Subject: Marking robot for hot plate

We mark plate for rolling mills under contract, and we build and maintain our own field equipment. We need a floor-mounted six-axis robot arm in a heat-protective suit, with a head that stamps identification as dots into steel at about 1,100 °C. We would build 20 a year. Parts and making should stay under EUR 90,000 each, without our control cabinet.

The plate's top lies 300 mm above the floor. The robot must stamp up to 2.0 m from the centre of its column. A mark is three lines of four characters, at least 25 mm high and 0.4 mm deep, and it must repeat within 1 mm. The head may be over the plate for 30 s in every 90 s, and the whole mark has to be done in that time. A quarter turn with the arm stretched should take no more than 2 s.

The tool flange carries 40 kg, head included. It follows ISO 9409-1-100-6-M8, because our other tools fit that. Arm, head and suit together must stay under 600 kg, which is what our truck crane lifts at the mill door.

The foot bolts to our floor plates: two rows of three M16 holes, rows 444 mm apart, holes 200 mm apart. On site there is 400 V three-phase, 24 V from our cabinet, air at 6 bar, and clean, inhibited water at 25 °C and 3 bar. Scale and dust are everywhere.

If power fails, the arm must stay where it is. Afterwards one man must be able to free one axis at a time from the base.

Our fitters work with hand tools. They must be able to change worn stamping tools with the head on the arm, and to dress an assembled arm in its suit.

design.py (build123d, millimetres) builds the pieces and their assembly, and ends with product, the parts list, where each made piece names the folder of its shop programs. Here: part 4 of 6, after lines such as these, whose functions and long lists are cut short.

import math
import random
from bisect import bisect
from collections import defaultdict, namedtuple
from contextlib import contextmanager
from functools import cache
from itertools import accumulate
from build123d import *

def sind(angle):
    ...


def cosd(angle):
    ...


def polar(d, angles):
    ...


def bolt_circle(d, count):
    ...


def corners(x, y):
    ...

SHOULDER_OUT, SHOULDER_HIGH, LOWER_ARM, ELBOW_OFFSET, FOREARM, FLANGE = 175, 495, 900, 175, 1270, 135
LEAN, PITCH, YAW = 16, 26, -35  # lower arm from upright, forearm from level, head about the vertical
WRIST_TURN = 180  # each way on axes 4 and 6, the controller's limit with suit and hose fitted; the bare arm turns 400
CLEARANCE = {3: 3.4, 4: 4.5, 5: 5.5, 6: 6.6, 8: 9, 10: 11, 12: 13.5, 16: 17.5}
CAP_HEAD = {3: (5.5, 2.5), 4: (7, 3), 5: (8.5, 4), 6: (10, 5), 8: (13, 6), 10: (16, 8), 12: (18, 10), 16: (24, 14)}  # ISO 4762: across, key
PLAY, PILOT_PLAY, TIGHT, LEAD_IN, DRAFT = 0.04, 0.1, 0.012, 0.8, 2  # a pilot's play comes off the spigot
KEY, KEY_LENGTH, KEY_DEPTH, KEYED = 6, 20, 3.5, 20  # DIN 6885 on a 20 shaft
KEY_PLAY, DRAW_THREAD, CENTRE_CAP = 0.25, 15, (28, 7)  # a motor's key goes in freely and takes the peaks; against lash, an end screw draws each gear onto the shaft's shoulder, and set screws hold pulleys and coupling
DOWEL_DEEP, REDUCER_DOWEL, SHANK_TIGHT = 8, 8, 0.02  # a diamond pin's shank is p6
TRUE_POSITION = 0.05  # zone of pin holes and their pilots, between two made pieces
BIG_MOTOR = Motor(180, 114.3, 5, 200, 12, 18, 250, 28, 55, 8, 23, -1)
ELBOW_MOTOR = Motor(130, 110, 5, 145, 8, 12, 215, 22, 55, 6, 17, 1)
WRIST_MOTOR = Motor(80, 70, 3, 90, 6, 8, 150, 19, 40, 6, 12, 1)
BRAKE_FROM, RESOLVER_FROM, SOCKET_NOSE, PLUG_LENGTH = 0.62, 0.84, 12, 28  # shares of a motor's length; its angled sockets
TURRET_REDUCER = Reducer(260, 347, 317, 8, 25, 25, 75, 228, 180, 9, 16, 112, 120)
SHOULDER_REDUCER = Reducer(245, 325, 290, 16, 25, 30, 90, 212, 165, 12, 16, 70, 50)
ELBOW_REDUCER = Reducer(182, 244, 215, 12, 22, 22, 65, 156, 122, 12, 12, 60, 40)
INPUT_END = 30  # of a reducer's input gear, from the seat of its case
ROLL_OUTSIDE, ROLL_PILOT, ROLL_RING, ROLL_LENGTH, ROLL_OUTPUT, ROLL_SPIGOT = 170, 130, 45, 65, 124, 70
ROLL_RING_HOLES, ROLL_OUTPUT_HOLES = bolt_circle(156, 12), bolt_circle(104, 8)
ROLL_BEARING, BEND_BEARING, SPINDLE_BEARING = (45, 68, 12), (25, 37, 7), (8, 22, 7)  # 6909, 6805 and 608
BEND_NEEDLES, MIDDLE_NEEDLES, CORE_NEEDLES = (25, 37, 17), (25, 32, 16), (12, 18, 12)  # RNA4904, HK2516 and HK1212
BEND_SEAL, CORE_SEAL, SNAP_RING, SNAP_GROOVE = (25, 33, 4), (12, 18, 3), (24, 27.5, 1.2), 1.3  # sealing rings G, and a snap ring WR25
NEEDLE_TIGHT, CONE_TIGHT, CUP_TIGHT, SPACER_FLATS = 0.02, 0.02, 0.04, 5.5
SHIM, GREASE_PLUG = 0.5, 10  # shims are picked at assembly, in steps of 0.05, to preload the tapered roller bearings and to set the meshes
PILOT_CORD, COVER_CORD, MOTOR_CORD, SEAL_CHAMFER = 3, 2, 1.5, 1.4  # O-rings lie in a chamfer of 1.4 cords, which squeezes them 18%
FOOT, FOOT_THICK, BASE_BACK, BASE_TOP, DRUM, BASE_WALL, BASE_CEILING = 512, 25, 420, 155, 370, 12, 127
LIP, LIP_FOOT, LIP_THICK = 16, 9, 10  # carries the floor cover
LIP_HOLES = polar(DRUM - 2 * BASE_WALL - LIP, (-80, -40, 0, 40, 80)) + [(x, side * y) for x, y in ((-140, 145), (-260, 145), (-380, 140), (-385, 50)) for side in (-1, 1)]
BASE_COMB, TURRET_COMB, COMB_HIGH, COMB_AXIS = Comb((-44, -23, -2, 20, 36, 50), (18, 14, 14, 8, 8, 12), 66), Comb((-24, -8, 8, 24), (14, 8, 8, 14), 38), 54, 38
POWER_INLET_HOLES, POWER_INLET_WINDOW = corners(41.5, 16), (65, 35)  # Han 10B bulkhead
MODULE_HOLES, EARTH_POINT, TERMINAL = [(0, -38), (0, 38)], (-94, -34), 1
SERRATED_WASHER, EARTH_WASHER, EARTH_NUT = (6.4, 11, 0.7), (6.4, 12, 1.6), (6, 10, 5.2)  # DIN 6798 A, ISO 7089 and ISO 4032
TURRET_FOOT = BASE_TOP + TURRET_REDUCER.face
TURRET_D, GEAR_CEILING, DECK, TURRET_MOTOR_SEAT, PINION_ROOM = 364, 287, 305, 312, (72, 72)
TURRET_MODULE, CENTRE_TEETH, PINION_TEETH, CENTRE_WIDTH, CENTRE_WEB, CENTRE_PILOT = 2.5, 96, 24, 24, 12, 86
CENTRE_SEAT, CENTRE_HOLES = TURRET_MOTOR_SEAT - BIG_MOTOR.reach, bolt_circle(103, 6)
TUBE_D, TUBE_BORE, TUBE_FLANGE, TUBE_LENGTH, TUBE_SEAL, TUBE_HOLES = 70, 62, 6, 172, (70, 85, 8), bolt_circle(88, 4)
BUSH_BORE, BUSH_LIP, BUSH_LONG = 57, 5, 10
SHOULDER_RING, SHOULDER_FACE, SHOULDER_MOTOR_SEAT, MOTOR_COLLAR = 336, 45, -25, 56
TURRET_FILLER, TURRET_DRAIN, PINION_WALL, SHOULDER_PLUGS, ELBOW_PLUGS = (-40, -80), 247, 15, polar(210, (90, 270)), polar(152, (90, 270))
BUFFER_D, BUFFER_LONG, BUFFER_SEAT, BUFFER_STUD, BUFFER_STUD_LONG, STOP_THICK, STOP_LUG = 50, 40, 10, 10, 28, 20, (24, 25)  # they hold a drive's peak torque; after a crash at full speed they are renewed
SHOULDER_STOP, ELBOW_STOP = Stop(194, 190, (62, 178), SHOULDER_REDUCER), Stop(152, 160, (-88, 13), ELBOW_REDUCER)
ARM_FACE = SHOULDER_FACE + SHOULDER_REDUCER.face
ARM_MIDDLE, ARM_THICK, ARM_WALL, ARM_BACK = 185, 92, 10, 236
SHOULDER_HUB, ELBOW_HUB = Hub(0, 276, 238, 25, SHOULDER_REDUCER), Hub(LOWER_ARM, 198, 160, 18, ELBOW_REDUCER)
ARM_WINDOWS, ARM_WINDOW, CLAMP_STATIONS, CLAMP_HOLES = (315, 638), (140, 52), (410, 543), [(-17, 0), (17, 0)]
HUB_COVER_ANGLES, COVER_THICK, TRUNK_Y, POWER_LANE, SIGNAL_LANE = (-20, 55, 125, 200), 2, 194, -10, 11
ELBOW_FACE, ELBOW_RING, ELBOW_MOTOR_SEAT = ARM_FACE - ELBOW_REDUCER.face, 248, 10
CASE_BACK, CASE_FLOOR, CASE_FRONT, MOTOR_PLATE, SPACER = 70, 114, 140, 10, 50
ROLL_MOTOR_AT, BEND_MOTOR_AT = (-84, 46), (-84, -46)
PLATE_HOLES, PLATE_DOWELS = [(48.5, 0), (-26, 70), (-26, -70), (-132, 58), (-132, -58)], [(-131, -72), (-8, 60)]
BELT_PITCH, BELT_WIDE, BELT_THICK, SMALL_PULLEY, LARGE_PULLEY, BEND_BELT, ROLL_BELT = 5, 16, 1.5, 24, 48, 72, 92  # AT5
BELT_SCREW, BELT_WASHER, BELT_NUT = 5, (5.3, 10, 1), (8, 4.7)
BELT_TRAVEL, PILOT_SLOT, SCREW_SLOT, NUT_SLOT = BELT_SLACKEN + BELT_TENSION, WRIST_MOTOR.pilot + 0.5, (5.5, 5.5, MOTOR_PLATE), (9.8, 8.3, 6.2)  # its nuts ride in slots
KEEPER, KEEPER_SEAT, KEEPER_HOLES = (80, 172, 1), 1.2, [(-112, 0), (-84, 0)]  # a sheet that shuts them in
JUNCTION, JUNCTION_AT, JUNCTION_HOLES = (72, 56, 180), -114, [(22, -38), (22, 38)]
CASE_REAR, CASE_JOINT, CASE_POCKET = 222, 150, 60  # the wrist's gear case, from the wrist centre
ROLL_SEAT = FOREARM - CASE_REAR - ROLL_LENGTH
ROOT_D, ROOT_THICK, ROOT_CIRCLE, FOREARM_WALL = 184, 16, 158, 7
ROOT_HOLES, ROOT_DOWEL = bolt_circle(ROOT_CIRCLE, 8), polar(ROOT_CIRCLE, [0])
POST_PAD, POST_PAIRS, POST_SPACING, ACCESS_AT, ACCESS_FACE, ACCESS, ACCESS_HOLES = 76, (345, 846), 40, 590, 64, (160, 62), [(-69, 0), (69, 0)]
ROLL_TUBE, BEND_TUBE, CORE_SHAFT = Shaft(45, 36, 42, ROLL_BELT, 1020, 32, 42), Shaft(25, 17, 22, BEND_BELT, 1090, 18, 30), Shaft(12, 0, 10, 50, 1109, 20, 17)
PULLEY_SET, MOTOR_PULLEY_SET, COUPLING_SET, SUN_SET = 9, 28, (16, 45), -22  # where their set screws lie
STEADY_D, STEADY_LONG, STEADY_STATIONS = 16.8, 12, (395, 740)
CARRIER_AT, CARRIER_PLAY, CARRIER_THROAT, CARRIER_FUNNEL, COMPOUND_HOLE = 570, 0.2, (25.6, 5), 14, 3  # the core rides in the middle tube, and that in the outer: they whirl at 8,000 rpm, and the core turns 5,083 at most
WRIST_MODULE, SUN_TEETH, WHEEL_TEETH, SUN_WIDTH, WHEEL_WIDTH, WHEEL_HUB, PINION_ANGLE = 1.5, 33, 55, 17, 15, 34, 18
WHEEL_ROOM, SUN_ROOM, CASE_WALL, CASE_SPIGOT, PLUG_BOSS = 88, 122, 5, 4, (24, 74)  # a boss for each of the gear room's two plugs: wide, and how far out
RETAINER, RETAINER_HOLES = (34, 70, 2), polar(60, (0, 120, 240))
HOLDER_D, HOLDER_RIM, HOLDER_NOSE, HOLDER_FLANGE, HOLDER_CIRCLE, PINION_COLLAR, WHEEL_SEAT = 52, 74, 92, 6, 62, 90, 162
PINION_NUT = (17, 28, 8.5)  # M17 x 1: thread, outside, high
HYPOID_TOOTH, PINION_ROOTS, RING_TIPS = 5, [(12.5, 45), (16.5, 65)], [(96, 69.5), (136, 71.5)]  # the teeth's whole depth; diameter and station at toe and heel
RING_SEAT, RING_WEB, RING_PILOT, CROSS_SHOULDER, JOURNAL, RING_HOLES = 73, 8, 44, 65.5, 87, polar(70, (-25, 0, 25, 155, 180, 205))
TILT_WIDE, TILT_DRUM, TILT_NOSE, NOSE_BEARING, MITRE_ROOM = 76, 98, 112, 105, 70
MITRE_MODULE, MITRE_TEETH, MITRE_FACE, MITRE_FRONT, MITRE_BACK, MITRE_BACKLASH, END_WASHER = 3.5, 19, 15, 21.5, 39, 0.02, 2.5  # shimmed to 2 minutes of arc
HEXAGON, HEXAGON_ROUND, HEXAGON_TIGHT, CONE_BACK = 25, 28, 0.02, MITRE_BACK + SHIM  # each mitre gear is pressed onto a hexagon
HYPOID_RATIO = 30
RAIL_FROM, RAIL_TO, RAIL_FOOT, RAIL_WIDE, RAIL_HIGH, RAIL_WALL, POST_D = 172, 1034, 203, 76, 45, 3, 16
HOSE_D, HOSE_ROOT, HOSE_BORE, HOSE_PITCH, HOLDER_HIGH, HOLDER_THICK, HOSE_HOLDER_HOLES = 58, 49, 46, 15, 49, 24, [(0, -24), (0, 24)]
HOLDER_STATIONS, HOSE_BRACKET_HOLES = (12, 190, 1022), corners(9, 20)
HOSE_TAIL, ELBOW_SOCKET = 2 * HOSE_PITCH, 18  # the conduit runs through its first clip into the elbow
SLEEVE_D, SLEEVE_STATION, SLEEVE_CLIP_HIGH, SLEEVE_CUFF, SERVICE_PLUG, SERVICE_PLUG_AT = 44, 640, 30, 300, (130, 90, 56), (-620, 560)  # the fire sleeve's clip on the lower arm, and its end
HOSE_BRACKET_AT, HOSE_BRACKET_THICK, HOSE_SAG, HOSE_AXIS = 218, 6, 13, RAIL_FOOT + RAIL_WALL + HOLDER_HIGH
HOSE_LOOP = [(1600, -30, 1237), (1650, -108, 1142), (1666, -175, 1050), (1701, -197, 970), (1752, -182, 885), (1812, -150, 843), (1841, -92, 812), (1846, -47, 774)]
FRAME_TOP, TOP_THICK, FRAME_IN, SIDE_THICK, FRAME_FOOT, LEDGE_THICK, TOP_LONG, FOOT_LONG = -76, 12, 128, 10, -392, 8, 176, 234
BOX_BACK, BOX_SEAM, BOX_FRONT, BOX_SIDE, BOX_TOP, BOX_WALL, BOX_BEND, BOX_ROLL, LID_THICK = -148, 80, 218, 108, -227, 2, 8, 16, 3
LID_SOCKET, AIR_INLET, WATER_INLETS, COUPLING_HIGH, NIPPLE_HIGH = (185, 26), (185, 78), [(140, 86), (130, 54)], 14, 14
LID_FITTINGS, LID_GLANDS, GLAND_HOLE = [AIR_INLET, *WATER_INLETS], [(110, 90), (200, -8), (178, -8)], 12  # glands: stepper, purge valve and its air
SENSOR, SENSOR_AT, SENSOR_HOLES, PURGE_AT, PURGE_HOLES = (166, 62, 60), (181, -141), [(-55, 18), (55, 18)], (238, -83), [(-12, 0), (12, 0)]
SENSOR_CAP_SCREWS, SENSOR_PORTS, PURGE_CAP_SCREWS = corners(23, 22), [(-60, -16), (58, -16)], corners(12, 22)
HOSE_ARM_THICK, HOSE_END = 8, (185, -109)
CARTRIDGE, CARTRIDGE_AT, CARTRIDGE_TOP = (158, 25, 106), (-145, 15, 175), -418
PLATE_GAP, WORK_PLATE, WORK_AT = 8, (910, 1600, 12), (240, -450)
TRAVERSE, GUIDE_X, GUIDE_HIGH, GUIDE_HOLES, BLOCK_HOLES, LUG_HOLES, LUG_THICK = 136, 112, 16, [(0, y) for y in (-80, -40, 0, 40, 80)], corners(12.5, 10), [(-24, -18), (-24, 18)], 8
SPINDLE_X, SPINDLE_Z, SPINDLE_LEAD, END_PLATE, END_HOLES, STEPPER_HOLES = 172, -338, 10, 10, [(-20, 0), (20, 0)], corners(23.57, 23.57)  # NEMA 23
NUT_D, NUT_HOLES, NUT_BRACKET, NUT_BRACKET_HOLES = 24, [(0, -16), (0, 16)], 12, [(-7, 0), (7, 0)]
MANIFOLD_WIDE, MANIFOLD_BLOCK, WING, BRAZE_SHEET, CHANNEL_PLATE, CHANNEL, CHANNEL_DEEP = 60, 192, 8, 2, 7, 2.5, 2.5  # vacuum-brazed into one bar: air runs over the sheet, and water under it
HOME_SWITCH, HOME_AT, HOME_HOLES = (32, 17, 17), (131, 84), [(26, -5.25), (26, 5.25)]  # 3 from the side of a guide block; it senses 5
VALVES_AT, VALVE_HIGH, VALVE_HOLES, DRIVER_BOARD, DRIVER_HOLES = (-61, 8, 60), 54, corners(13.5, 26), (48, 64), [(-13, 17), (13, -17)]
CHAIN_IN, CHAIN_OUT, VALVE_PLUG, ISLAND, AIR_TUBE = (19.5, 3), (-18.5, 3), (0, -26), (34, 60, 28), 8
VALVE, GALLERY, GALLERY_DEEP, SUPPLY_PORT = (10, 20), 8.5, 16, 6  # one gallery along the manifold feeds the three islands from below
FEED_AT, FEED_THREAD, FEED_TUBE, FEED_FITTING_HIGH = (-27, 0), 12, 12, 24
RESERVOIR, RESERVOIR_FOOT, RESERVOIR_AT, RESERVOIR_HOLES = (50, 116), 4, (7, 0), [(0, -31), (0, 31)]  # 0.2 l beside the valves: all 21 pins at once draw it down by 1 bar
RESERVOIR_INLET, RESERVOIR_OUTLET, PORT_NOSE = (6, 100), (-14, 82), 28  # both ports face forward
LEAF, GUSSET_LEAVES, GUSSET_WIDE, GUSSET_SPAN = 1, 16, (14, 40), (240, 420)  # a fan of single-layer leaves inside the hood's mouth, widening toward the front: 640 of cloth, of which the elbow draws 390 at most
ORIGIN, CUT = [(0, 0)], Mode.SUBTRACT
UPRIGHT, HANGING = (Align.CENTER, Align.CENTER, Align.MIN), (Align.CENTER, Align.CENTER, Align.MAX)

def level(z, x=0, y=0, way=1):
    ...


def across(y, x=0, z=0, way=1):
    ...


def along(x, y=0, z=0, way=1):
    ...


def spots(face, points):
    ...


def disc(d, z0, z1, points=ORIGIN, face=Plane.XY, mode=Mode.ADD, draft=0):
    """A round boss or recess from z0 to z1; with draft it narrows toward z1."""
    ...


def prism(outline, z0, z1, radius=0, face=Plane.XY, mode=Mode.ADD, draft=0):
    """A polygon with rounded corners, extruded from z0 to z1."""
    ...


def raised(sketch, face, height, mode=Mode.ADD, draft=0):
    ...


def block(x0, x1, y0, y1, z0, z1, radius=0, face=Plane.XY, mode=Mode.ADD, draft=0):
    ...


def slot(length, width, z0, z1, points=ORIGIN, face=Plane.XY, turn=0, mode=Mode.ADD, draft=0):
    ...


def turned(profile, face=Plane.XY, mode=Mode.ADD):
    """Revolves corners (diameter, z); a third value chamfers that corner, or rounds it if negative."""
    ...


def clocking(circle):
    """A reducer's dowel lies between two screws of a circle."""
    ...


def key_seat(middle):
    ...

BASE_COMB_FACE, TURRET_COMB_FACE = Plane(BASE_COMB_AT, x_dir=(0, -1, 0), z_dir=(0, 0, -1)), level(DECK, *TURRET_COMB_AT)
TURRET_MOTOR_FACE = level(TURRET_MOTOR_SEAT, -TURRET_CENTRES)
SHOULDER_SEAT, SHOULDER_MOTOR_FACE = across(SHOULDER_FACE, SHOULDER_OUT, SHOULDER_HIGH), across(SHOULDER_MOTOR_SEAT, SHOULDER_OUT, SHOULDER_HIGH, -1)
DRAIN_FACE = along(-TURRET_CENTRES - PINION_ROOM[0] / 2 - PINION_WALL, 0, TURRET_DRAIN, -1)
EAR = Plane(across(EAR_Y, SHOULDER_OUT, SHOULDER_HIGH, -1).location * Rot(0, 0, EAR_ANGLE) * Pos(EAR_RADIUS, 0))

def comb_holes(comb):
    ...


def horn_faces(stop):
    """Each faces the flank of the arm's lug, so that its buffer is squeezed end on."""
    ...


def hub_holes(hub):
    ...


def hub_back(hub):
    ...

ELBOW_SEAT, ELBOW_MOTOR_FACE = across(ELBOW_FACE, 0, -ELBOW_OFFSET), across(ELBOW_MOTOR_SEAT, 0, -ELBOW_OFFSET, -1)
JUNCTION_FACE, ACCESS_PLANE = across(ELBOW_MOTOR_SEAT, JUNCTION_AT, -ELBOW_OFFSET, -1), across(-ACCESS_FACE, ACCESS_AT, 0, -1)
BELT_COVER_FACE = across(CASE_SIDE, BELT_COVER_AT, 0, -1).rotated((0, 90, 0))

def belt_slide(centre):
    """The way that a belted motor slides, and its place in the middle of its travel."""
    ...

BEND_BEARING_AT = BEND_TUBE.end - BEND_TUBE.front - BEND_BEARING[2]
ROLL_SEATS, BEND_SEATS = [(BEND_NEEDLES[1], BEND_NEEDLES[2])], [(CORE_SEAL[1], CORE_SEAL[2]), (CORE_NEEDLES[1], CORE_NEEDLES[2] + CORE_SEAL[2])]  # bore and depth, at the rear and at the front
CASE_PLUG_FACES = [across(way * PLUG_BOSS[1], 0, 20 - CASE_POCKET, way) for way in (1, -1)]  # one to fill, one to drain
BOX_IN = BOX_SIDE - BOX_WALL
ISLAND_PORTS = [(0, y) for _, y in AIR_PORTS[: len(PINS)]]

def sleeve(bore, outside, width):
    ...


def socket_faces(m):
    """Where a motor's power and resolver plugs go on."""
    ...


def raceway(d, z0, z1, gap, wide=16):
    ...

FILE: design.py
@cache
def hypoid_ring():
    seat, (toe, toe_at), (heel, heel_at) = RING_SEAT + SHIM, *RING_TIPS
    with BuildPart() as ring:
        turned([(RING_PILOT, seat, 1), (toe, seat), *RING_TIPS, (heel, JOURNAL - 1), (86, JOURNAL - 1), (86, RING_SEAT + RING_WEB), (RING_PILOT, RING_SEAT + RING_WEB)])
        with BuildPart(mode=CUT):
            with BuildSketch(level(toe_at - 1)):
                with PolarLocations((toe + heel) / 4, 2 * HYPOID_RATIO):
                    Rectangle(28, 2.4, rotation=25)
            extrude(amount=2 * HYPOID_TOOTH)
            turned([(toe, toe_at - 1), (heel + 1, toe_at - 1), (heel + 1, heel_at + HYPOID_TOOTH), (toe, toe_at + HYPOID_TOOTH)], mode=Mode.INTERSECT)
        disc(CLEARANCE[8], RING_SEAT, JOURNAL, RING_HOLES, mode=CUT)
    return ring.part


@cache
def hypoid_pinion():
    shoulder, (thread, _, nut), (heel, heel_at) = WHEEL_SEAT + WHEEL_HUB - 2, PINION_NUT, PINION_ROOTS[1]
    with BuildPart() as pinion:
        turned([(0, PINION_ROOTS[0][1]), *PINION_ROOTS, (heel, heel_at + 2), (27, heel_at + 10), (27, PINION_COLLAR), (KEYED, PINION_COLLAR), (KEYED, shoulder, LEAD_IN), (thread, shoulder), (thread, shoulder + nut + 4, 0.5), (0, shoulder + nut + 4)])
        key_seat(WHEEL_SEAT + WHEEL_HUB / 2)
    return pinion.part


def shaft_nut():
    thread, outside, high = PINION_NUT
    with BuildPart() as nut:
        turned([(thread, 0), (outside, 0, 0.5), (outside, high, 2), (thread, high)])
        with PolarLocations(outside / 2, 4):
            Box(4, 4, high, align=UPRIGHT, mode=CUT)
    return nut.part


@cache
def mitre_gear():
    """The apex of its pitch cone is the origin; its flanks are spherical involutes."""
    m, r = MITRE_MODULE, MITRE_MODULE * MITRE_TEETH / 2
    slant, base = r / sind(45), math.asin(sind(45) * cosd(20))
    toe, tip, root = 2 * r * (1 - MITRE_FACE / slant), math.pi / 4 + math.atan(m / slant), math.pi / 4 - math.atan(1.25 * m / slant)
    involute = lambda cone: math.acos(min(math.cos(cone) / math.cos(base), 1)) / math.sin(base) - math.acos(min(math.tan(base) / math.tan(cone), 1))
    half_gap = lambda cone: math.pi / 2 / MITRE_TEETH + MITRE_BACKLASH / 4 / r + involute(cone) - involute(math.pi / 4)
    flank = [Vector(math.sin(cone) * math.cos(half_gap(cone)), math.sin(cone) * math.sin(half_gap(cone)), math.cos(cone)) for cone in (root, *(base + (tip + 0.01 - base) * (k / 6) ** 2 for k in range(7)))]
    sections = []
    for reach in (toe - 4, 2 * r + 4):
        a, b = ([Vector(p.X, side * p.Y, p.Z) * reach / (p.X + p.Z) for p in flank] for side in (1, -1))
        sections.append(Wire([Edge.make_line(*a[:2]), Edge.make_spline(a[1:]), Edge.make_line(a[-1], b[-1]), Edge.make_spline(b[:0:-1]), Edge.make_line(b[1], b[0]), Edge.make_line(b[0], a[0])]))
    gap, outside, nose = Solid.make_loft(sections, ruled=True), MITRE_ROOM - 1, toe / (1 + math.tan(tip))
    with BuildPart() as gear:
        turned([(0, MITRE_FRONT), (2 * (toe - MITRE_FRONT), MITRE_FRONT), (2 * (toe - nose), nose), (outside, outside / 2 / math.tan(tip)), (outside, 2 * r - outside / 2), (4 * r - 2 * MITRE_BACK, MITRE_BACK), (0, MITRE_BACK)])
        add([gap.rotate(Axis.Z, (k + 0.5) * 360 / MITRE_TEETH) for k in range(MITRE_TEETH)], mode=CUT)
        prism(polar((HEXAGON - HEXAGON_TIGHT) / cosd(30), range(0, 360, 60)), 0, MITRE_BACK, mode=CUT)
    return gear.part


def power_inlet():
    with BuildPart() as inlet:
        prism(corners(46.5, 21.5), 0, 4, 4)
        prism(corners(36.5, 20), 4, 28, 5)
        prism(corners(31.5, 17), -15, 0, 3)
        prism(corners(32.5, 16), 14, 28, 3, mode=CUT)
        for x in (-15, 0, 15):
            disc(4, 14, 24, [(x - 3, y) for y in (-9, 0, 9)])
            disc(1.6, 14, 24, [(x + 4, y) for y in (-9, -3, 3, 9)])
        disc(CLEARANCE[4], 0, 4, POWER_INLET_HOLES, mode=CUT)
    return inlet.part


def fitting(thread, flats, bore, high, under):
    """A hexagon body with a threaded tail toward -z."""
    with BuildPart() as body:
        prism(bolt_circle(flats / cosd(30), 6), 0, high / 3)
        turned([(bore, -under), (thread, -under, 0.5), (thread, 0), (flats - 2, 0), (flats - 2, high, 1), (bore, high)])
        disc(bore, 0, high, mode=CUT)
    return body.part


def stop_buffer():
    with BuildPart() as buffer:
        turned([(0, -BUFFER_STUD_LONG), (BUFFER_STUD, -BUFFER_STUD_LONG, 1), (BUFFER_STUD, 0), (BUFFER_D, 0), (BUFFER_D, BUFFER_LONG, 1), (0, BUFFER_LONG)])
    return buffer.part


def ring_terminal():
    with BuildPart() as terminal:
        disc(12, 0, TERMINAL)
        block(-12, 0, -2.5, 2.5, 0, TERMINAL)
        block(-18, -9, -3, 3, 0, 6)
        disc(4, 12, 18, face=along(0, 0, 3, -1), mode=CUT)
        disc(6.4, 0, TERMINAL, mode=CUT)
    return terminal.part


def measurement_module():
    with BuildPart() as module:
        prism(corners(38, 44), -32, 0, 4)
        disc(26, -30, 30, [(18, -44)], Plane.XZ)  # backup cell
        disc(4, -10, 0, MODULE_HOLES, mode=CUT)
    return module.part


def button_cap():
    with BuildPart() as cap:
        turned([(0, -14.6), (5, -14.6), (5, -6), (8, -6), (9.2, -4), (8, -4), (8, 0), (13, 0), (13, 3, 1.5), (0, 3)])
    return cap.part


def harness_clamp():
    with BuildPart() as clamp:
        block(-24, 24, -10, 10, -42, 0, 3)
        for lane, d in ((POWER_LANE, 18), (SIGNAL_LANE, 12)):
            disc(d + 0.5, -10, 10, [(lane, TRUNK_Y - CLAMP_WALL)], Plane.XZ, CUT)
        disc(6, -CLIP_THREAD, 0, CLAMP_HOLES, mode=CUT)
    return clamp.part


CLAMP_WALL, CLIP_THREAD = ARM_MIDDLE + ARM_THICK / 2 - ARM_WALL, 17


def cable_comb(comb):
    with BuildPart() as clamp:
        prism(corners(comb.screws + 8, 10), 0, COMB_HIGH, 3)
        for lane, d in zip(comb.lanes, comb.cables):
            disc(d + 0.5, -10, 10, [(lane, COMB_AXIS)], Plane.XZ, CUT)
        disc(CLEARANCE[6], 0, COMB_HIGH, comb_holes(comb), mode=CUT)
    return clamp.part


def edge_bush():
    with BuildPart() as bush:
        turned([(BUSH_BORE, -BUSH_LONG, -1), (TUBE_BORE + CUP_TIGHT, -BUSH_LONG, 0.5), (TUBE_BORE + CUP_TIGHT, 0), (TUBE_D - 2, 0), (TUBE_D - 2, BUSH_LIP, -1), (BUSH_BORE, BUSH_LIP, -4)])
    return bush.part


def junction_box():
    long, wide, high = JUNCTION
    with BuildPart() as box:
        prism(corners(long / 2, wide / 2), 0, high, 6)
        block(10, 34, -46, 46, 0, 4, 6)
        disc(CLEARANCE[6], 0, 4, JUNCTION_HOLES, mode=CUT)
    return box.part


@cache
def hose_holder():
    """Hinged collar, the hose along x, its foot on z = 0; its rib lies in a root of the hose."""
    half, rib = HOLDER_THICK / 2, HOSE_PITCH / 4
    with BuildPart() as holder:
        prism([(-34, 0), (34, 0), (34, HOLDER_HIGH + 20), (16, HOLDER_HIGH + 38), (-16, HOLDER_HIGH + 38), (-34, HOLDER_HIGH + 20)], -half, half, 4, Plane.YZ)
        block(-half, half, -20, 8, HOLDER_HIGH + 30, HOLDER_HIGH + 48, 3)  # latch
        turned([(0, -half), (HOSE_D, -half), (HOSE_D, -rib), (HOSE_ROOT + 1.2, -0.5), (HOSE_ROOT + 1.2, 0.5), (HOSE_D, rib), (HOSE_D, half), (0, half)], along(0, 0, HOLDER_HIGH), CUT)
        disc(6, 0, CLIP_THREAD, HOSE_HOLDER_HOLES, mode=CUT)
    return holder.part


def corrugations(length):
    count = round(length / HOSE_PITCH)
    return [(d, (k + share) * length / count) for k in range(count) for d, share in ((HOSE_ROOT, 0), (HOSE_D, 0.25), (HOSE_D, 0.75))] + [(HOSE_ROOT, length)]


def corrugated_hose(rings):
    circles = [Edge.make_circle(d / 2, plane) for d, plane in rings + [(d - HOSE_ROOT + HOSE_BORE, plane) for d, plane in rings[::-1]]]
    with BuildPart() as hose:
        add(Solid(Shell([Face.make_surface_from_curves(circles[k - 1], circle) for k, circle in enumerate(circles)])))
    return hose.part


def rail_hose_rings():
    """Between its collars the hose sinks into the rail."""
    first, second, third = HOLDER_STATIONS
    free = lambda x: min(max(min(x - second, third - x) - HOLDER_THICK, 0) / 120, 1)
    runs = [(d, start + run) for start, end in ((first - HOSE_TAIL, first), (first, second), (second, third)) for d, run in corrugations(end - start)[:-1]]
    return [(d, Plane(at(FOREARM_FRAME, along(x, 0, HOSE_AXIS - HOSE_SAG * sind(90 * free(x)) ** 2)))) for d, x in runs]


@cache
def wrist_hose_rings():
    """Diameter and plane of each crest and root along the loop."""
    start, end = FOREARM_FRAME * along(HOLDER_STATIONS[2], 0, HOSE_AXIS).location, HEAD * Pos(*HEAD_CLIP)
    first, last = (start * Pos(0, 0, HOSE_PITCH)).position, (end * Pos(0, 0, HOSE_PITCH)).position
    loop = Edge.make_spline([first, *HOSE_LOOP, last], tangents=[Plane(start).z_dir, (0, 0, -1)], scale=False)
    path = Wire([Edge.make_line(start.position, first), loop, Edge.make_line(last, end.position)])
    rings, side = [], Vector(0, 1, 0)
    for d, run in corrugations(path.length):
        way = path % (run / path.length)
        side = (side - way * side.dot(way)).normalized()
        rings.append((d, Plane(path @ (run / path.length), x_dir=side, z_dir=way)))
    return rings + [(d, rings[-1][1].offset(run)) for d, run in corrugations(HOSE_PITCH)[1:]]


HEAD_CLIP, ELBOW_BEND, ELBOW_MOUTH = (HOSE_END[0], FRAME_IN + SIDE_THICK - HOLDER_HIGH, HOSE_END[1]), 36, 24


def hose_elbow():
    """Its hinged socket closes on the conduit's last crest."""
    with BuildPart() as elbow:
        with BuildSketch(along(-ELBOW_SOCKET)):
            Circle(HOSE_D / 2)
            Circle(HOSE_BORE / 2, mode=CUT)
        revolve(axis=Axis((-ELBOW_SOCKET, ELBOW_BEND, 0), (0, 0, -1)), revolution_arc=90)
        turned([(HOSE_BORE + 2, -2), (HOSE_D + 6, -2), (HOSE_D + 6, ELBOW_SOCKET), (HOSE_D, ELBOW_SOCKET), (HOSE_ROOT + 1.2, HOSE_PITCH + 0.5), (HOSE_ROOT + 1.2, HOSE_PITCH - 0.5), (HOSE_D, 0.75 * HOSE_PITCH), (HOSE_D, 0), (HOSE_BORE + 2, 0)], along(-ELBOW_SOCKET))
        add(at(across(ELBOW_BEND, -ELBOW_SOCKET - ELBOW_BEND)) * sleeve(HOSE_BORE, HOSE_D + 6, ELBOW_MOUTH))
    return elbow.part


def sleeve_clip():
    """Hinged collar, the sleeve along y, its stud toward -z."""
    with BuildPart() as clip:
        turned([(0, -10), (6, -10, 0.5), (6, 0), (POST_D, 0), (POST_D, 7), (0, 7)])
        add(at(across(-12, 0, SLEEVE_CLIP_HIGH)) * sleeve(SLEEVE_D, SLEEVE_D + 8, 24))
    return clip.part


def service_plug():
    long, wide, high = SERVICE_PLUG
    with BuildPart() as plug:
        block(-long, 0, -wide / 2, wide / 2, 0, high, 6)
        block(4 - wide / 2, wide / 2 - 4, 6, high - 6, -long, 16 - long, 3, Plane.YZ, CUT)
        disc(10, 4 - long, 16 - long, [(15 * k, high / 2) for k in range(-2, 3)], Plane.YZ)
    return plug.part


def sunk_heads(face, points, d):
    """The heads of a bought unit's own screws, flush in their counterbores."""
    head, key = CAP_HEAD[d]
    with BuildSketch(face) as recesses:
        with Locations(*points):
            Circle(0.6 * head)
            Circle(head / 2, mode=CUT)
            RegularPolygon(key / 2, 6, major_radius=False)
    raised(recesses.sketch, face, -d / 2, CUT)


def laser_sensor():
    long, wide, high = SENSOR
    with BuildPart() as sensor:
        block(-wide / 2, wide / 2, -high, 0, -long / 2, long / 2, 4, Plane.YZ)
        block(-60, 40, -14, 14, -high, 2 - high, 6, mode=CUT)  # window
        sunk_heads(along(long / 2, 0, -high / 2), SENSOR_CAP_SCREWS, 3)
        sunk_heads(across(-wide / 2, way=-1), SENSOR_PORTS, 10)  # plugs of the spare ports
        block(62, 78, -wide / 2 - 14, -wide / 2, -52, -38, 3)  # purge outlet
        for x in (12 - long / 2, long / 2 - 12):  # seams of the end caps
            with BuildSketch(along(x, 0, -high / 2)):
                Rectangle(wide, high)
                RectangleRounded(wide - 1.6, high - 1.6, 3.2, mode=CUT)
            extrude(amount=0.5, both=True, mode=CUT)
        disc(5, -10, 0, SENSOR_HOLES, mode=CUT)
    return sensor.part


def purge_valve():
    with BuildPart() as valve:
        prism(corners(24, 25), -SENSOR[2], 0, 8)
        block(-16, 22, -25, 14, -124, -SENSOR[2], 4)  # coil and plug
        sunk_heads(along(24, 0, -SENSOR[2] / 2), PURGE_CAP_SCREWS, 3)
        disc(5, -10, 0, PURGE_HOLES, mode=CUT)
    return valve.part


def guide_section(gap):
    half = [(7.5 + gap, 0), (7.5 + gap, 5), (6 + gap, 6.5), (7.5 + gap, 8), (7.5 + gap, 10 + gap)]
    return half + [(-x, z) for x, z in half[::-1]]


@cache
def guide_rail():
    with BuildPart() as rail:
        prism(guide_section(0), -100, 100, face=Plane.XZ)
        disc(3.5, 0, 10, GUIDE_HOLES, mode=CUT)
        disc(6, 5.5, 10, GUIDE_HOLES, mode=CUT)
    return rail.part


@cache
def guide_block():
    with BuildPart() as carriage:
        prism(corners(16, 29), 4, GUIDE_HIGH, 1)
        prism(guide_section(0.02), -30, 30, face=Plane.XZ, mode=CUT)
        disc(3, GUIDE_HIGH - 5, GUIDE_HIGH, BLOCK_HOLES, mode=CUT)
    return carriage.part


def traverse_motor():
    with BuildPart() as motor:
        prism(corners(28.5, 28.5), -70, 0, 3)
        disc(38.1 - PLAY, 0, 1.6)
        turned([(0, -56), (12.1, -56), *raceway(12, -45, -10, 0.1, 24), (12.1, 2), (0, 2)], mode=CUT)
        disc(4, -8, 0, STEPPER_HOLES, mode=CUT)
    return motor.part


def traverse_spindle():
    shoulder = 2 * BOX_IN - SPINDLE_BEARING[2] - 1
    with BuildPart() as spindle:
        turned([(0, -55), (12, -55), *raceway(12, -45, -10, 0, 24), (12, shoulder), (SPINDLE_BEARING[0], shoulder), (SPINDLE_BEARING[0], 2 * BOX_IN - 1, 0.5), (0, 2 * BOX_IN - 1)])
    return spindle.part


def traverse_nut():
    with BuildPart() as nut:
        turned([(12.1, -8), (40, -8), (40, 0), (NUT_D, 0), (NUT_D, 26, 1), (12.1, 26)])
        disc(CLEARANCE[4], -8, 0, NUT_HOLES, mode=CUT)
    return nut.part


def home_switch():
    long, wide, high = HOME_SWITCH
    with BuildPart() as switch:
        block(0, long, -wide / 2, wide / 2, 0, high, 1)
        disc(CLEARANCE[3], 0, high, HOME_HOLES, mode=CUT)
    return switch.part


@cache
def valve_island():
    """Its supply and its seven outlets are in its foot."""
    long, wide, high = ISLAND
    with BuildPart() as island:
        prism(corners(long / 2, wide / 2), 0, high, 2)
        disc(VALVE[0], high, high + VALVE[1], [(4.6 * (-1) ** k, y) for k, (_, y) in enumerate(ISLAND_PORTS)])
        disc(6, high, VALVE_HIGH, DRIVER_HOLES)
        disc(3, VALVE_HIGH - 8, VALVE_HIGH, DRIVER_HOLES, mode=CUT)
        disc(CLEARANCE[3], 0, high, VALVE_HOLES, mode=CUT)
        disc(CHANNEL, 0, 6, ISLAND_PORTS, mode=CUT)
        disc(SUPPLY_PORT, 0, 6, mode=CUT)
    return island.part

def air_reservoir():
    d, high = RESERVOIR
    with BuildPart() as reservoir:
        turned([(0, RESERVOIR_FOOT), (d, RESERVOIR_FOOT, 1), (d, RESERVOIR_FOOT + high, -8), (0, RESERVOIR_FOOT + high)])
        for _, y in RESERVOIR_HOLES:  # its two feet
            slot(20, 10, 0, RESERVOIR_FOOT + 2, [(0, y - math.copysign(5, y))], turn=90)
        disc(CLEARANCE[4], 0, RESERVOIR_FOOT + 2, RESERVOIR_HOLES, mode=CUT)
        for tube, port in ((FEED_TUBE, RESERVOIR_OUTLET), (AIR_TUBE, RESERVOIR_INLET)):  # push-in ports
            disc(tube + 6, 0, PORT_NOSE, [port], Plane.YZ)
            disc(tube, PORT_NOSE - 14, PORT_NOSE, [port], Plane.YZ, CUT)
    return reservoir.part


def air_distributor():
    """Its stem is pushed into the coupling from below; its bleed keeps the box over the pressure outside."""
    with BuildPart() as distributor:
        prism(corners(10, 10), -18, -1, 3)
        turned([(0, -1), (AIR_TUBE + CUP_TIGHT, -1), (AIR_TUBE + CUP_TIGHT, 10, 0.5), (0, 10)])
        disc(AIR_TUBE - 2, -12, 10, mode=CUT)
        disc(8, -26, -18)
    return distributor.part


def line_end(bore):
    """A plug or nipple on a line's end, with the ring that screws it on."""
    with BuildPart() as end:
        turned([(bore, -10), (AIR_TUBE - PLAY, -10, 0.5), (AIR_TUBE - PLAY, 0), (25, 0), (25, -6), (29, -6, 0.5), (29, 3, 1), (16, 3), (16, NIPPLE_HIGH, 1), (bore, NIPPLE_HIGH)])
    return end.part


def lid_gland():
    with BuildPart() as gland:
        turned([(6, -7), (GLAND_HOLE - 1, -7), (GLAND_HOLE + 1.2, -LID_THICK), (GLAND_HOLE, -LID_THICK), (GLAND_HOLE, 0), (16, 0), (16, 3, 1), (6, 3)])
    return gland.part


def work_plate():
    with BuildPart() as plate:
        Box(*WORK_PLATE, align=UPRIGHT)
    return plate.part


def skid(height):
    with BuildPart() as beam:
        half = [(75, 0), (75, 11), (4, 11), (4, height - 11), (75, height - 11), (75, height)]
        prism(half + [(-y, z) for y, z in half[::-1]], -WORK_PLATE[0] / 2 + 60, WORK_PLATE[0] / 2 + 40, face=Plane.YZ)
    return beam.part


# ---------------------------------------------------------------- fitting

WORLD, FLIP = Location(), Rot(180, 0, 0)
ARM_FRAME = Pos(SHOULDER_OUT, 0, SHOULDER_HIGH) * Rot(0, LEAN, 0)
FOREARM_FRAME = ARM_FRAME * Pos(0, 0, LOWER_ARM) * Rot(0, PITCH - LEAN, 0) * Pos(0, 0, ELBOW_OFFSET)
WRIST = FOREARM_FRAME * Pos(FOREARM, 0, 0)
TILT = Pos(WRIST.position) * Rot(0, 180, 0)
HEAD = Pos(WRIST.position) * Pos(0, 0, -FLANGE) * Rot(0, 0, YAW)
CARRIAGE = HEAD * Pos(0, TRAVERSE / 2, 0)
SKID_HIGH = HEAD.position.Z + CARTRIDGE_TOP - CARTRIDGE[2] - PLATE_GAP - WORK_PLATE[2]

PLACES, BODIES, ORDER = defaultdict(list), defaultdict(list, base=[]), [[]]
JOINS, JOINTS, COUPLES, DRIVES, SPRINGS, CABLES, LOCATED, PLUGS = [], [], [], [], [], [], [], {}


def at(*moves):
    """One place after another; a number is a rise along z."""
    return math.prod((m.location if isinstance(m, Plane) else m if isinstance(m, Location) else Pos(0, 0, m) for m in moves), start=WORLD)


def point(place):
    return [round(c, 4) for c in place.position]


def heading(place):
    return [round(c, 6) for c in Plane(place).z_dir]


def step(copies, travel, way=None, joined=(), **words):
    """Brings copies (piece, body, place) in along z of their place, or of way; joined: pairs of a copy and how the first is joined to it."""
    names = []
    for name, body, place in copies:
        PLACES[name].append(place)
        names.append(f"{name}-{len(PLACES[name])}")
        BODIES[body].append(names[-1])
        JOINS.extend([names[-1], other, how] for other, how in joined if name == copies[0][0])
    way = at(way or copies[0][2], FLIP if travel < 0 else 0)
    ORDER[-1].append({"put": names, **(words or {"from": heading(way), "travel": abs(travel)})})
    return names


def put(name, body, place, travel, points=ORIGIN, **words):
    return step([(name, body, spot) for spot in spots(place, points)], travel, **words)[0]


def screws(d, length, body, face, points=ORIGIN, under=False):
    name = f"Screw M{d}x{length}" + " with thread lock" * (d <= 8 and body != "base")  # the larger ones hold by their preload
    step([(name, body, at(spot, FLIP if under else 0)) for spot in spots(face, points)], length + 5)


@contextmanager
def bench(name, way, travel):
    """What is built aside, and then brought in as one."""
    ORDER.append([])
    yield
    steps = ORDER.pop()
    ORDER[-1] += [{"group": name, "steps": steps}, {"put": [f"@{name}"], "from": heading(at(way, FLIP if travel < 0 else 0)), "travel": abs(travel)}]


def pressed(into):
    return [(into, "press")]


def hinge(name, on, moves, axis, **words):
    JOINTS.append({"name": name, "type": "hinge", "on": on, "moves": moves, "at": point(at(axis)), "axis": heading(at(axis)), **words})


def geared(body, on, axis, drive, between, **words):
    """A body that spins on a hinge of its own name, and follows the joint drive."""
    hinge(body, on, body, axis)
    COUPLES.append({"follows": body, "drive": drive, "between": between, **words})


def driven(joint, by, rated, peak, speed, **words):
    DRIVES.append({"joint": joint, "by": by, "rated": rated, "peak": peak, "speed": speed, **words})


def servo(kind, body, rotor, flange, turn, phase=0):
    case = flange * Rot(0, 0, turn)
    parts = [(f"{kind} {part}", body, case) for part in ("stator", "brake", "resolver")]
    return step([parts[0], (f"{kind} rotor", rotor, flange * Rot(0, 0, phase)), *parts[1:]], -80)[:2]


def fix_servo(kind, m, body, rotor, length, belted=False):
    """Screws down the motor last put in, and plugs it in."""
    case = PLACES[f"{kind} stator"][-1]
    back, holes = at(case, -m.flange, FLIP), bolt_circle(m.circle, 4)
    if belted:
        put("Washer M5", body, back, 20, holes)
    screws(BELT_SCREW if belted else m.screw, length, body, at(back, BELT_WASHER[2] * belted), holes)
    step([(f"Plug M{m.plug}", body, at(case, face)) for face in socket_faces(m)], 15)
    PLUGS[rotor] = [at(case, face, PLUG_LENGTH) for face in socket_faces(m)]


def ball_bearing(name, place, travel, shaft, housing):
    inner, outer = step([(f"{name} inner ring", shaft[0], place), (f"{name} outer ring", housing[0], place)], travel)
    JOINS.extend([[inner, shaft[1], "press"], [outer, housing[1], "press"]])


def taper_bearing(size, place, travel, shaft, housing):
    cone, cup = step([(f"{size} cone", shaft[0], place), (f"{size} cup", housing[0], place)], travel)
    JOINS.extend([[cone, shaft[1], "press"], [cup, housing[1], "press"]])


def fit_mitre(body, place, shaft, travel):
    """The shim behind the gear sets its backlash, and the one under the washer the preload of its bearings."""
    put("Cover shim", body, at(place, MITRE_BACK), travel)
    put("Mitre gear", body, place, travel, joined=pressed(shaft))
    put("Shaft shim", body, at(place, MITRE_FRONT), travel)
    put("Pinion washer", body, at(place, MITRE_FRONT - END_WASHER), travel)
    screws(8, 20, body, at(place, MITRE_FRONT - END_WASHER), under=True)


def lock(body, hub, z, width):
    """A set screw from -x, onto a shaft of that width."""
    put("Set screw", body, at(hub, along(-width / 2, 0, z, -1)), 28)


def fit_key(body, place, shaft):
    put("Key", body, place, 8, way=at(place, along(0)), joined=pressed(shaft))


def corner_ring(name, body, seat, cord):
    put(name, body, at(seat, -0.4 * cord), 20)


def grease_plugs(body, face, points=ORIGIN):
    put("Grease plug", body, at(face, -GREASE_PLUG), 20, points)


def locate(d, body, face, spot, piece, mate, pilot=0, other=(0, 0), travel=20):
    """Presses a diamond pin into piece, with its lands square to the line from the pilot of that diameter, or from a round dowel at other."""
    way, turn = FLIP if travel < 0 else 0, math.degrees(math.atan2(spot[1] - other[1], spot[0] - other[0]))
    pin, datum = at(face, Pos(*spot), Rot(0, 0, turn), way), at(face, Pos(*other), way)
    if not pilot:
        put(f"Dowel {d}", body, at(datum, -DOWEL_DEEP), abs(travel), joined=pressed(f"{piece}-1"))
    put(f"Diamond pin {d}", body, at(pin, -DOWEL_DEEP), abs(travel), joined=pressed(f"{piece}-1"))
    for name, depth in ((piece, -3), (mate, 3)):
        LOCATED.extend([(name, pin * Pos(0, d / 2, depth), TRUE_POSITION), (name, datum * (Pos(0, pilot / 2, -2) if pilot else Pos(0, d / 2, depth)), TRUE_POSITION)])


def dowelled_reducer(name, r, case, output, rotor):
    """A cycloidal reducer, with an m6 dowel pressed to the floor of the H7 hole on each side. case, output: body and place."""
    copies = step([(f"{name} reducer case", *case), (f"{name} reducer output", *output), (f"{name} reducer input", rotor, case[1])], 80)
    for copy, (body, place), face, circle, travel in zip(copies, (case, output), (0, r.face), (r.circle, r.out_circle), (-80, 20)):
        put(f"Dowel {REDUCER_DOWEL}", body, at(place, face - DOWEL_DEEP), travel, clocking(circle), joined=pressed(copy))


def draw_input(name, r, m, motor_at, body, rotor, seat):
    """Screws a reducer's input gear onto the motor's shaft through the output's centre hole."""
    screws(m.key, INPUT_END + motor_at - m.reach + DRAW_THREAD, rotor, at(seat, INPUT_END))
    put("Centre cap", body, at(seat, r.face - CENTRE_CAP[1]), 20, joined=pressed(f"{name} reducer output-1"))


def sew_leaves(name, count, body, foot, join):
    """Stacks the leaves of a bellows, each joined to what lies under it; gives the join to the last."""
    for k in range(count):
        join = put(name, body, at(foot, k * LEAF), 0, joined=[join], in_place="wound"), "sew"
    return join


def fix_comb(name, comb, body, face):
    put(name, body, face, 40)
    screws(6, 65, body, at(face, COMB_HIGH), comb_holes(comb))


def fix_reducer(name, stop, body, seat, length):
    """Screws down a reducer's case through its stop plate."""
    r = stop.reducer
    with bench(name.lower(), seat, 80):
        put(name, body, at(seat, r.flange), 80)
        for face in horn_faces(stop):
            put("Buffer seat", body, at(seat, r.flange, face), 15)
            put("Buffer", body, at(seat, r.flange, face, BUFFER_SEAT), BUFFER_STUD_LONG + 2)
    screws(12, length + STOP_THICK, body, at(seat, r.flange + STOP_THICK), bolt_circle(r.circle, r.screws))


# ---------------------------------------------------------------- axis 1

seat, flange, mesh = at(level(TURRET_FOOT, way=-1)), at(TURRET_MOTOR_FACE, FLIP), 180 / PINION_TEETH
with bench("column", WORLD, 100):
    put("Turret", "turret", WORLD, 100)
    put("Tube seal", "turret", at(GEAR_CEILING + TUBE_SEAL[2] + 1, FLIP), 90, joined=pressed("Turret-1"))
    corner_ring("Turret O-ring", "turret", seat, PILOT_CORD)
    with bench("reducer 1", seat, 80):
        dowelled_reducer("Turret", TURRET_REDUCER, ("turret", seat), ("base", seat), "centre gear")
        put("Centre wheel", "centre gear", at(CENTRE_SEAT), 30)
        screws(8, 25, "centre gear", at(CENTRE_SEAT + CENTRE_WEB), CENTRE_HOLES)
    screws(12, 45, "turret", at(seat, TURRET_REDUCER.flange), bolt_circle(TURRET_REDUCER.circle, TURRET_REDUCER.screws))
    put("Base", "base", WORLD, -40)
    screws(16, 50, "base", at(BASE_CEILING), bolt_circle(TURRET_REDUCER.out_circle, TURRET_REDUCER.out_screws), under=True)
    TUBE_FOOT = BASE_TOP - 5 - TUBE_FLANGE
    with bench("tube", WORLD, -330):
        put("Cable tube", "base", at(TUBE_FOOT), 100)  # on flange sealant
        for mouth in (level(TUBE_FOOT, way=-1), level(TUBE_FOOT + TUBE_LENGTH)):
            put("Edge bush", "base", mouth, 20, joined=pressed("Cable tube-1"))
    screws(5, 16, "base", at(TUBE_FOOT), TUBE_HOLES, under=True)
    put("Ring terminal", "base", level(BASE_CEILING, way=-1), 20, [EARTH_POINT])
    put("Serrated washer", "base", level(BASE_CEILING - TERMINAL, way=-1), 20, [EARTH_POINT])
    screws(6, 12, "base", level(BASE_CEILING - TERMINAL - SERRATED_WASHER[2], way=-1), [EARTH_POINT])
    fix_comb("Base comb", BASE_COMB, "base", BASE_COMB_FACE)
    put("Floor cover", "base", level(LIP_FOOT, way=-1), 30)  # on flange sealant
    screws(5, 10, "base", level(LIP_FOOT - COVER_THICK, way=-1), LIP_HOLES)
fix_comb("Turret comb", TURRET_COMB, "turret", TURRET_COMB_FACE)
grease_plugs("turret", level(DECK), [TURRET_FILLER])
grease_plugs("turret", DRAIN_FACE)
corner_ring("Main motor O-ring", "turret", TURRET_MOTOR_FACE, MOTOR_CORD)
with bench("motor 1", flange, -360):
    motor = servo("Main motor", "turret", "rotor 1", flange, 90, mesh)
    put("Turret pinion", "rotor 1", at(flange, BIG_MOTOR.reach, Rot(0, 0, mesh), FLIP), -60)
    put("Pinion washer", "rotor 1", at(flange, BIG_MOTOR.reach), 10)
    screws(8, 20, "rotor 1", at(flange, BIG_MOTOR.reach + END_WASHER))
fix_servo("Main motor", BIG_MOTOR, "turret", "rotor 1", 30)
hinge("axis 1", "base", "turret", at(TURRET_FOOT), range=[-180, 180])
geared("centre gear", "turret", at(TURRET_FOOT), "axis 1", ["Turret reducer input-1", "Turret reducer output-1"], ratio=34.86, unit=True)
geared("rotor 1", "turret", TURRET_MOTOR_FACE, "centre gear", ["Turret pinion-1", "Centre wheel-1"], ratio=-CENTRE_TEETH / PINION_TEETH)
driven("axis 1", motor, 1960, 4900, 175, brake=True)  # the reducer's ratings; at top speed the motor turns 4070 rpm

# ---------------------------------------------------------------- axis 2

seat, r = at(SHOULDER_SEAT), SHOULDER_REDUCER
corner_ring("Shoulder O-ring", "turret", seat, PILOT_CORD)
with bench("reducer 2", seat, 300):
    dowelled_reducer("Shoulder", r, ("turret", seat), ("lower arm", at(ARM_FRAME, across(SHOULDER_FACE))), "rotor 2")
fix_reducer("Shoulder stop", SHOULDER_STOP, "turret", seat, 50)
put("Harness clamp", "turret", EAR, -90)
screws(6, 25, "turret", at(EAR, ARM_WALL), CLAMP_HOLES)
grease_plugs("turret", SHOULDER_MOTOR_FACE, SHOULDER_PLUGS)
corner_ring("Main motor O-ring", "turret", SHOULDER_MOTOR_FACE, MOTOR_CORD)
motor = servo("Main motor", "turret", "rotor 2", at(SHOULDER_MOTOR_FACE, FLIP), 180)
fix_servo("Main motor", BIG_MOTOR, "turret", "rotor 2", 30)
draw_input("Shoulder", r, BIG_MOTOR, SHOULDER_FACE - SHOULDER_MOTOR_SEAT, "lower arm", "rotor 2", seat)
with bench("arm", seat, 200):
    put("Lower arm", "lower arm", ARM_FRAME, 100)
    for station, window in zip(CLAMP_STATIONS, ARM_WINDOWS):
        put("Harness clamp", "lower arm", at(ARM_FRAME, across(CLAMP_WALL, 0, station)), 0, path=[[(window - station) * c for c in heading(ARM_FRAME)], [0, -180, 0]])
        screws(6, 25, "lower arm", at(ARM_FRAME, across(CLAMP_WALL + ARM_WALL, 0, station)), CLAMP_HOLES)
screws(16, 50, "lower arm", at(ARM_FRAME, across(ARM_FACE + SHOULDER_HUB.floor)), bolt_circle(r.out_circle, r.out_screws))
hinge("axis 2", "turret", "lower arm", seat, range=[-90 - LEAN, 150 - LEAN])  # the last 35 need a pedestal, and press the skirt in
geared("rotor 2", "turret", seat, "axis 2", ["Shoulder reducer input-1", "Shoulder reducer output-1"], ratio=162, unit=True)
driven("axis 2", motor, 3720, 9300, 175, brake=True)  # the reducer's ratings; the motor holds 28 x 162 x 0.85, and at top speed turns 4725 rpm

# ---------------------------------------------------------------- axis 3

seat, r = at(FOREARM_FRAME, ELBOW_SEAT), ELBOW_REDUCER
with bench("elbow", seat, -300):
    put("Elbow housing", "upper arm", FOREARM_FRAME, 100)
    corner_ring("Elbow O-ring", "upper arm", seat, PILOT_CORD)
    locate(6, "upper arm", at(FOREARM_FRAME, along(CASE_FRONT)), *ROOT_DOWEL, "Elbow housing", "Forearm", ROLL_BEARING[1])
    with bench("reducer 3", seat, 100):
        dowelled_reducer("Elbow", r, ("upper arm", seat), ("lower arm", at(ARM_FRAME, across(ELBOW_FACE, 0, LOWER_ARM))), "rotor 3")
    fix_reducer("Elbow stop", ELBOW_STOP, "upper arm", seat, 45)
screws(12, 40, "lower arm", at(ARM_FRAME, across(ARM_FACE + ELBOW_HUB.floor, 0, LOWER_ARM)), bolt_circle(r.out_circle, r.out_screws))
put("Junction box", "upper arm", at(FOREARM_FRAME, JUNCTION_FACE), 200)
screws(6, 16, "upper arm", at(FOREARM_FRAME, JUNCTION_FACE, 4), JUNCTION_HOLES)
grease_plugs("upper arm", at(FOREARM_FRAME, ELBOW_MOTOR_FACE, -5), ELBOW_PLUGS)
corner_ring("Elbow motor O-ring", "upper arm", at(FOREARM_FRAME, ELBOW_MOTOR_FACE), MOTOR_CORD)
motor = servo("Elbow motor", "upper arm", "rotor 3", at(FOREARM_FRAME, ELBOW_MOTOR_FACE, FLIP), 90)
fix_servo("Elbow motor", ELBOW_MOTOR, "upper arm", "rotor 3", 25)
draw_input("Elbow", r, ELBOW_MOTOR, ELBOW_FACE - ELBOW_MOTOR_SEAT, "lower arm", "rotor 3", seat)
for name, hub in (("Shoulder cover", SHOULDER_HUB), ("Elbow cover", ELBOW_HUB)):
    put(name, "lower arm", at(ARM_FRAME, hub_back(hub)), 40)
    screws(5, 10, "lower arm", at(ARM_FRAME, hub_back(hub), COVER_THICK), hub_holes(hub))
hinge("axis 3", "lower arm", "upper arm", seat, range=[-180 - PITCH + LEAN, 75 - PITCH + LEAN])
geared("rotor 3", "upper arm", seat, "axis 3", ["Elbow reducer input-1", "Elbow reducer output-1"], ratio=-156, unit=True)
driven("axis 3", motor, 1590, 4000, 175, brake=True)  # the motor holds 12 x 156 x 0.85, and at top speed turns 4550 rpm

# ---------------------------------------------------------------- forearm and axis 4

BORE = at(FOREARM_FRAME, along(0))  # z runs along the three drive shafts
seat, gears = at(BORE, ROLL_SEAT), at(BORE, FOREARM, Rot(0, 0, PINION_ANGLE))
suns = BORE * Rot(0, 0, PINION_ANGLE)
with bench("outer shaft", BORE, 100):
    put("Roll tube", "roll tube", BORE, 100)
    ball_bearing("Roll bearing", at(BORE, ROLL_TUBE.start + ROLL_TUBE.rear), -50, ("roll tube", "Roll tube-1"), ("upper arm", "Elbow housing-1"))
    with bench("needle carrier", BORE, -520):
        put("Needle carrier", "roll tube", at(BORE, CARRIER_AT), 100, joined=[("Roll tube-1", "glue")])  # set to depth on a mandrel
        put("Middle needle bearing", "roll tube", at(BORE, CARRIER_AT), -20, joined=pressed("Needle carrier-1"))
put("Forearm", "upper arm", FOREARM_FRAME, 900, way=BORE)
for spot in spots(at(BORE, CASE_FRONT + ROOT_THICK), ROOT_HOLES):
    put("Screw M10x40", "upper arm", spot, 0, path=[[45 * c for c in heading(BORE)], list(spot.position - at(BORE, CASE_FRONT).position)])
step([("Circular spline", "upper arm", seat), ("Flexspline", "wrist", seat * Rot(0, 0, PINION_ANGLE)), ("Wave generator", "roll tube", seat)], 60)
screws(6, 60, "upper arm", at(seat, ROLL_RING), ROLL_RING_HOLES)
with bench("gear case", BORE, 30):
    put("Gear case", "wrist", at(gears, -CASE_JOINT), 100)
    put("Bend seal", "wrist", at(gears, -CASE_REAR - CASE_SPIGOT), -20, joined=pressed("Gear case-1"))
    for face in CASE_PLUG_FACES:
        grease_plugs("wrist", at(gears, -CASE_JOINT, face))
screws(8, 25, "wrist", at(gears, -CASE_JOINT - CASE_POCKET), ROLL_OUTPUT_HOLES)
with bench("middle shaft", BORE, 1100):
    put("Bend tube", "bend tube", suns, 100)
    put("Snap ring", "bend tube", at(BORE, BEND_BEARING_AT - SNAP_RING[2]), 0, in_place="opened")
    ball_bearing("Bend bearing", at(BORE, BEND_BEARING_AT), 50, ("bend tube", "Bend tube-1"), ("wrist", "Gear case-1"))
put("Bend needle bearing", "roll tube", at(BORE, ROLL_TUBE.start), -45, joined=pressed("Roll tube-1"))  # from behind and in sight, over the middle tube's end
put("Bearing retainer", "wrist", at(gears, -CASE_JOINT - CASE_POCKET), 70)
screws(4, 10, "wrist", at(gears, RETAINER[2] - CASE_JOINT - CASE_POCKET), RETAINER_HOLES)
put("Bend sun", "bend tube", at(suns, BEND_TUBE.end), 70)
lock("bend tube", at(suns, BEND_TUBE.end), SUN_SET, BEND_TUBE.flats)
put("Access cover", "upper arm", at(FOREARM_FRAME, ACCESS_PLANE), 60)
screws(5, 10, "upper arm", at(FOREARM_FRAME, ACCESS_PLANE, COVER_THICK), ACCESS_HOLES)
for name, body, shaft, place, (y, z) in (("Roll pulley", "roll tube", ROLL_TUBE, at(BORE, ROLL_BELT), ROLL_MOTOR_AT), ("Bend pulley", "bend tube", BEND_TUBE, at(suns, BEND_BELT), BEND_MOTOR_AT)):
    put(name, body, place, -80)
    lock(body, place, PULLEY_SET, shaft.flats)
    put("Belt", "upper arm", at(Location(place.position, BORE.orientation), 1, Rot(0, 0, math.degrees(math.atan2(z, y)))), 0, in_place="wound")  # slipped over the pulley's flange
plate = at(BORE, CASE_BACK - MOTOR_PLATE)
locate(6, "upper arm", at(BORE, CASE_BACK), PLATE_DOWELS[0], "Elbow housing", "Motor plate", other=PLATE_DOWELS[1], travel=-20)
with bench("motor plate", BORE, -130):
    put("Motor plate", "upper arm", plate, 100)
    for centre in (ROLL_MOTOR_AT, BEND_MOTOR_AT):
        nuts = spots(at(plate, Pos(*centre, MOTOR_PLATE - NUT_SLOT[2])), bolt_circle(WRIST_MOTOR.circle, 4))
        step([("Belt nut", "upper arm", nut * Rot(0, 0, belt_slide(centre)[0] + 30)) for nut in nuts], 20)
    put("Nut keeper", "upper arm", at(plate, MOTOR_PLATE - KEEPER_SEAT), 20)
    screws(3, 8, "upper arm", at(plate, MOTOR_PLATE - KEEPER_SEAT + KEEPER[2]), KEEPER_HOLES)
screws(6, 20, "upper arm", plate, PLATE_HOLES, under=True)
with bench("inner shaft", BORE, 1100):
    put("Core shaft", "rotor 6", suns, 100)
    for station in STEADY_STATIONS:  # on retaining compound; they run greased in the middle tube
        put("Steady bush", "rotor 6", at(BORE, station), CORE_SHAFT.end - station + 5, joined=[("Core shaft-1", "glue")])
put("Core seal", "bend tube", at(BORE, BEND_TUBE.start), -30, joined=pressed("Bend tube-1"))  # keeps the bushes' grease off the belts
put("Core seal", "bend tube", at(BORE, BEND_TUBE.end - BEND_SEATS[1][1]), 50, joined=pressed("Bend tube-1"))  # shuts the gear room
put("Core needle bearing", "bend tube", at(BORE, BEND_TUBE.end - CORE_NEEDLES[2]), 50, joined=pressed("Bend tube-1"))
put("Flange sun", "rotor 6", at(suns, CORE_SHAFT.end), 30)
put("End washer", "rotor 6", at(suns, CORE_SHAFT.end), 10)
screws(6, 16, "rotor 6", at(suns, CORE_SHAFT.end + END_WASHER))
put("Motor spacer", "upper arm", plate * FLIP, 60)
with bench("motor 6", BORE, -200):
    flange_motor = servo("Wrist motor", "upper arm", "rotor 6", at(plate, -SPACER), 90, PINION_ANGLE)
    put("Coupling", "rotor 6", PLACES["Wrist motor rotor"][-1], 50)
    for z, width in zip(COUPLING_SET, (WRIST_MOTOR.shaft, CORE_SHAFT.flats)):
        lock("rotor 6", PLACES["Coupling"][0], z, width)
fix_servo("Wrist motor", WRIST_MOTOR, "upper arm", "rotor 6", 65)
wrist_motors = {}
for k, (axis, body, pulley, centre) in enumerate(((4, "roll tube", "Roll pulley-1", ROLL_MOTOR_AT), (5, "bend tube", "Bend pulley-1", BEND_MOTOR_AT)), 1):
    flange, rotor = plate * Pos(*centre), f"rotor {axis}"
    with bench(f"motor {axis}", BORE, -260):
        wrist_motors[axis] = servo("Wrist motor", "upper arm", rotor, flange, 90 * k)
        small = put("Motor pulley", rotor, flange, 50)
        lock(rotor, flange, MOTOR_PULLEY_SET, WRIST_MOTOR.shaft)
    fix_servo("Wrist motor", WRIST_MOTOR, "upper arm", rotor, 18, belted=True)
    geared(rotor, "upper arm", flange, body, [small, pulley], belt=f"Belt-{k}")
put("Access cover", "upper arm", at(FOREARM_FRAME, BELT_COVER_FACE), 40)
screws(5, 10, "upper arm", at(FOREARM_FRAME, BELT_COVER_FACE, COVER_THICK), ACCESS_HOLES)
hinge("axis 4", "upper arm", "wrist", seat, range=[-WRIST_TURN, WRIST_TURN])
geared("roll tube", "upper arm", seat, "axis 4", ["Wave generator-1", "Flexspline-1"], ratio=-50, unit=True)
driven("axis 4", wrist_motors[4], 178, 520, 250, brake=True)

# ---------------------------------------------------------------- axes 5 and 6

spindle, cross, trunnion = TILT * Rot(0, 0, 180 - YAW), at(TILT, across(0), Rot(0, 0, YAW - 3 * 360 / MITRE_TEETH)), at(TILT, across(0, way=-1))
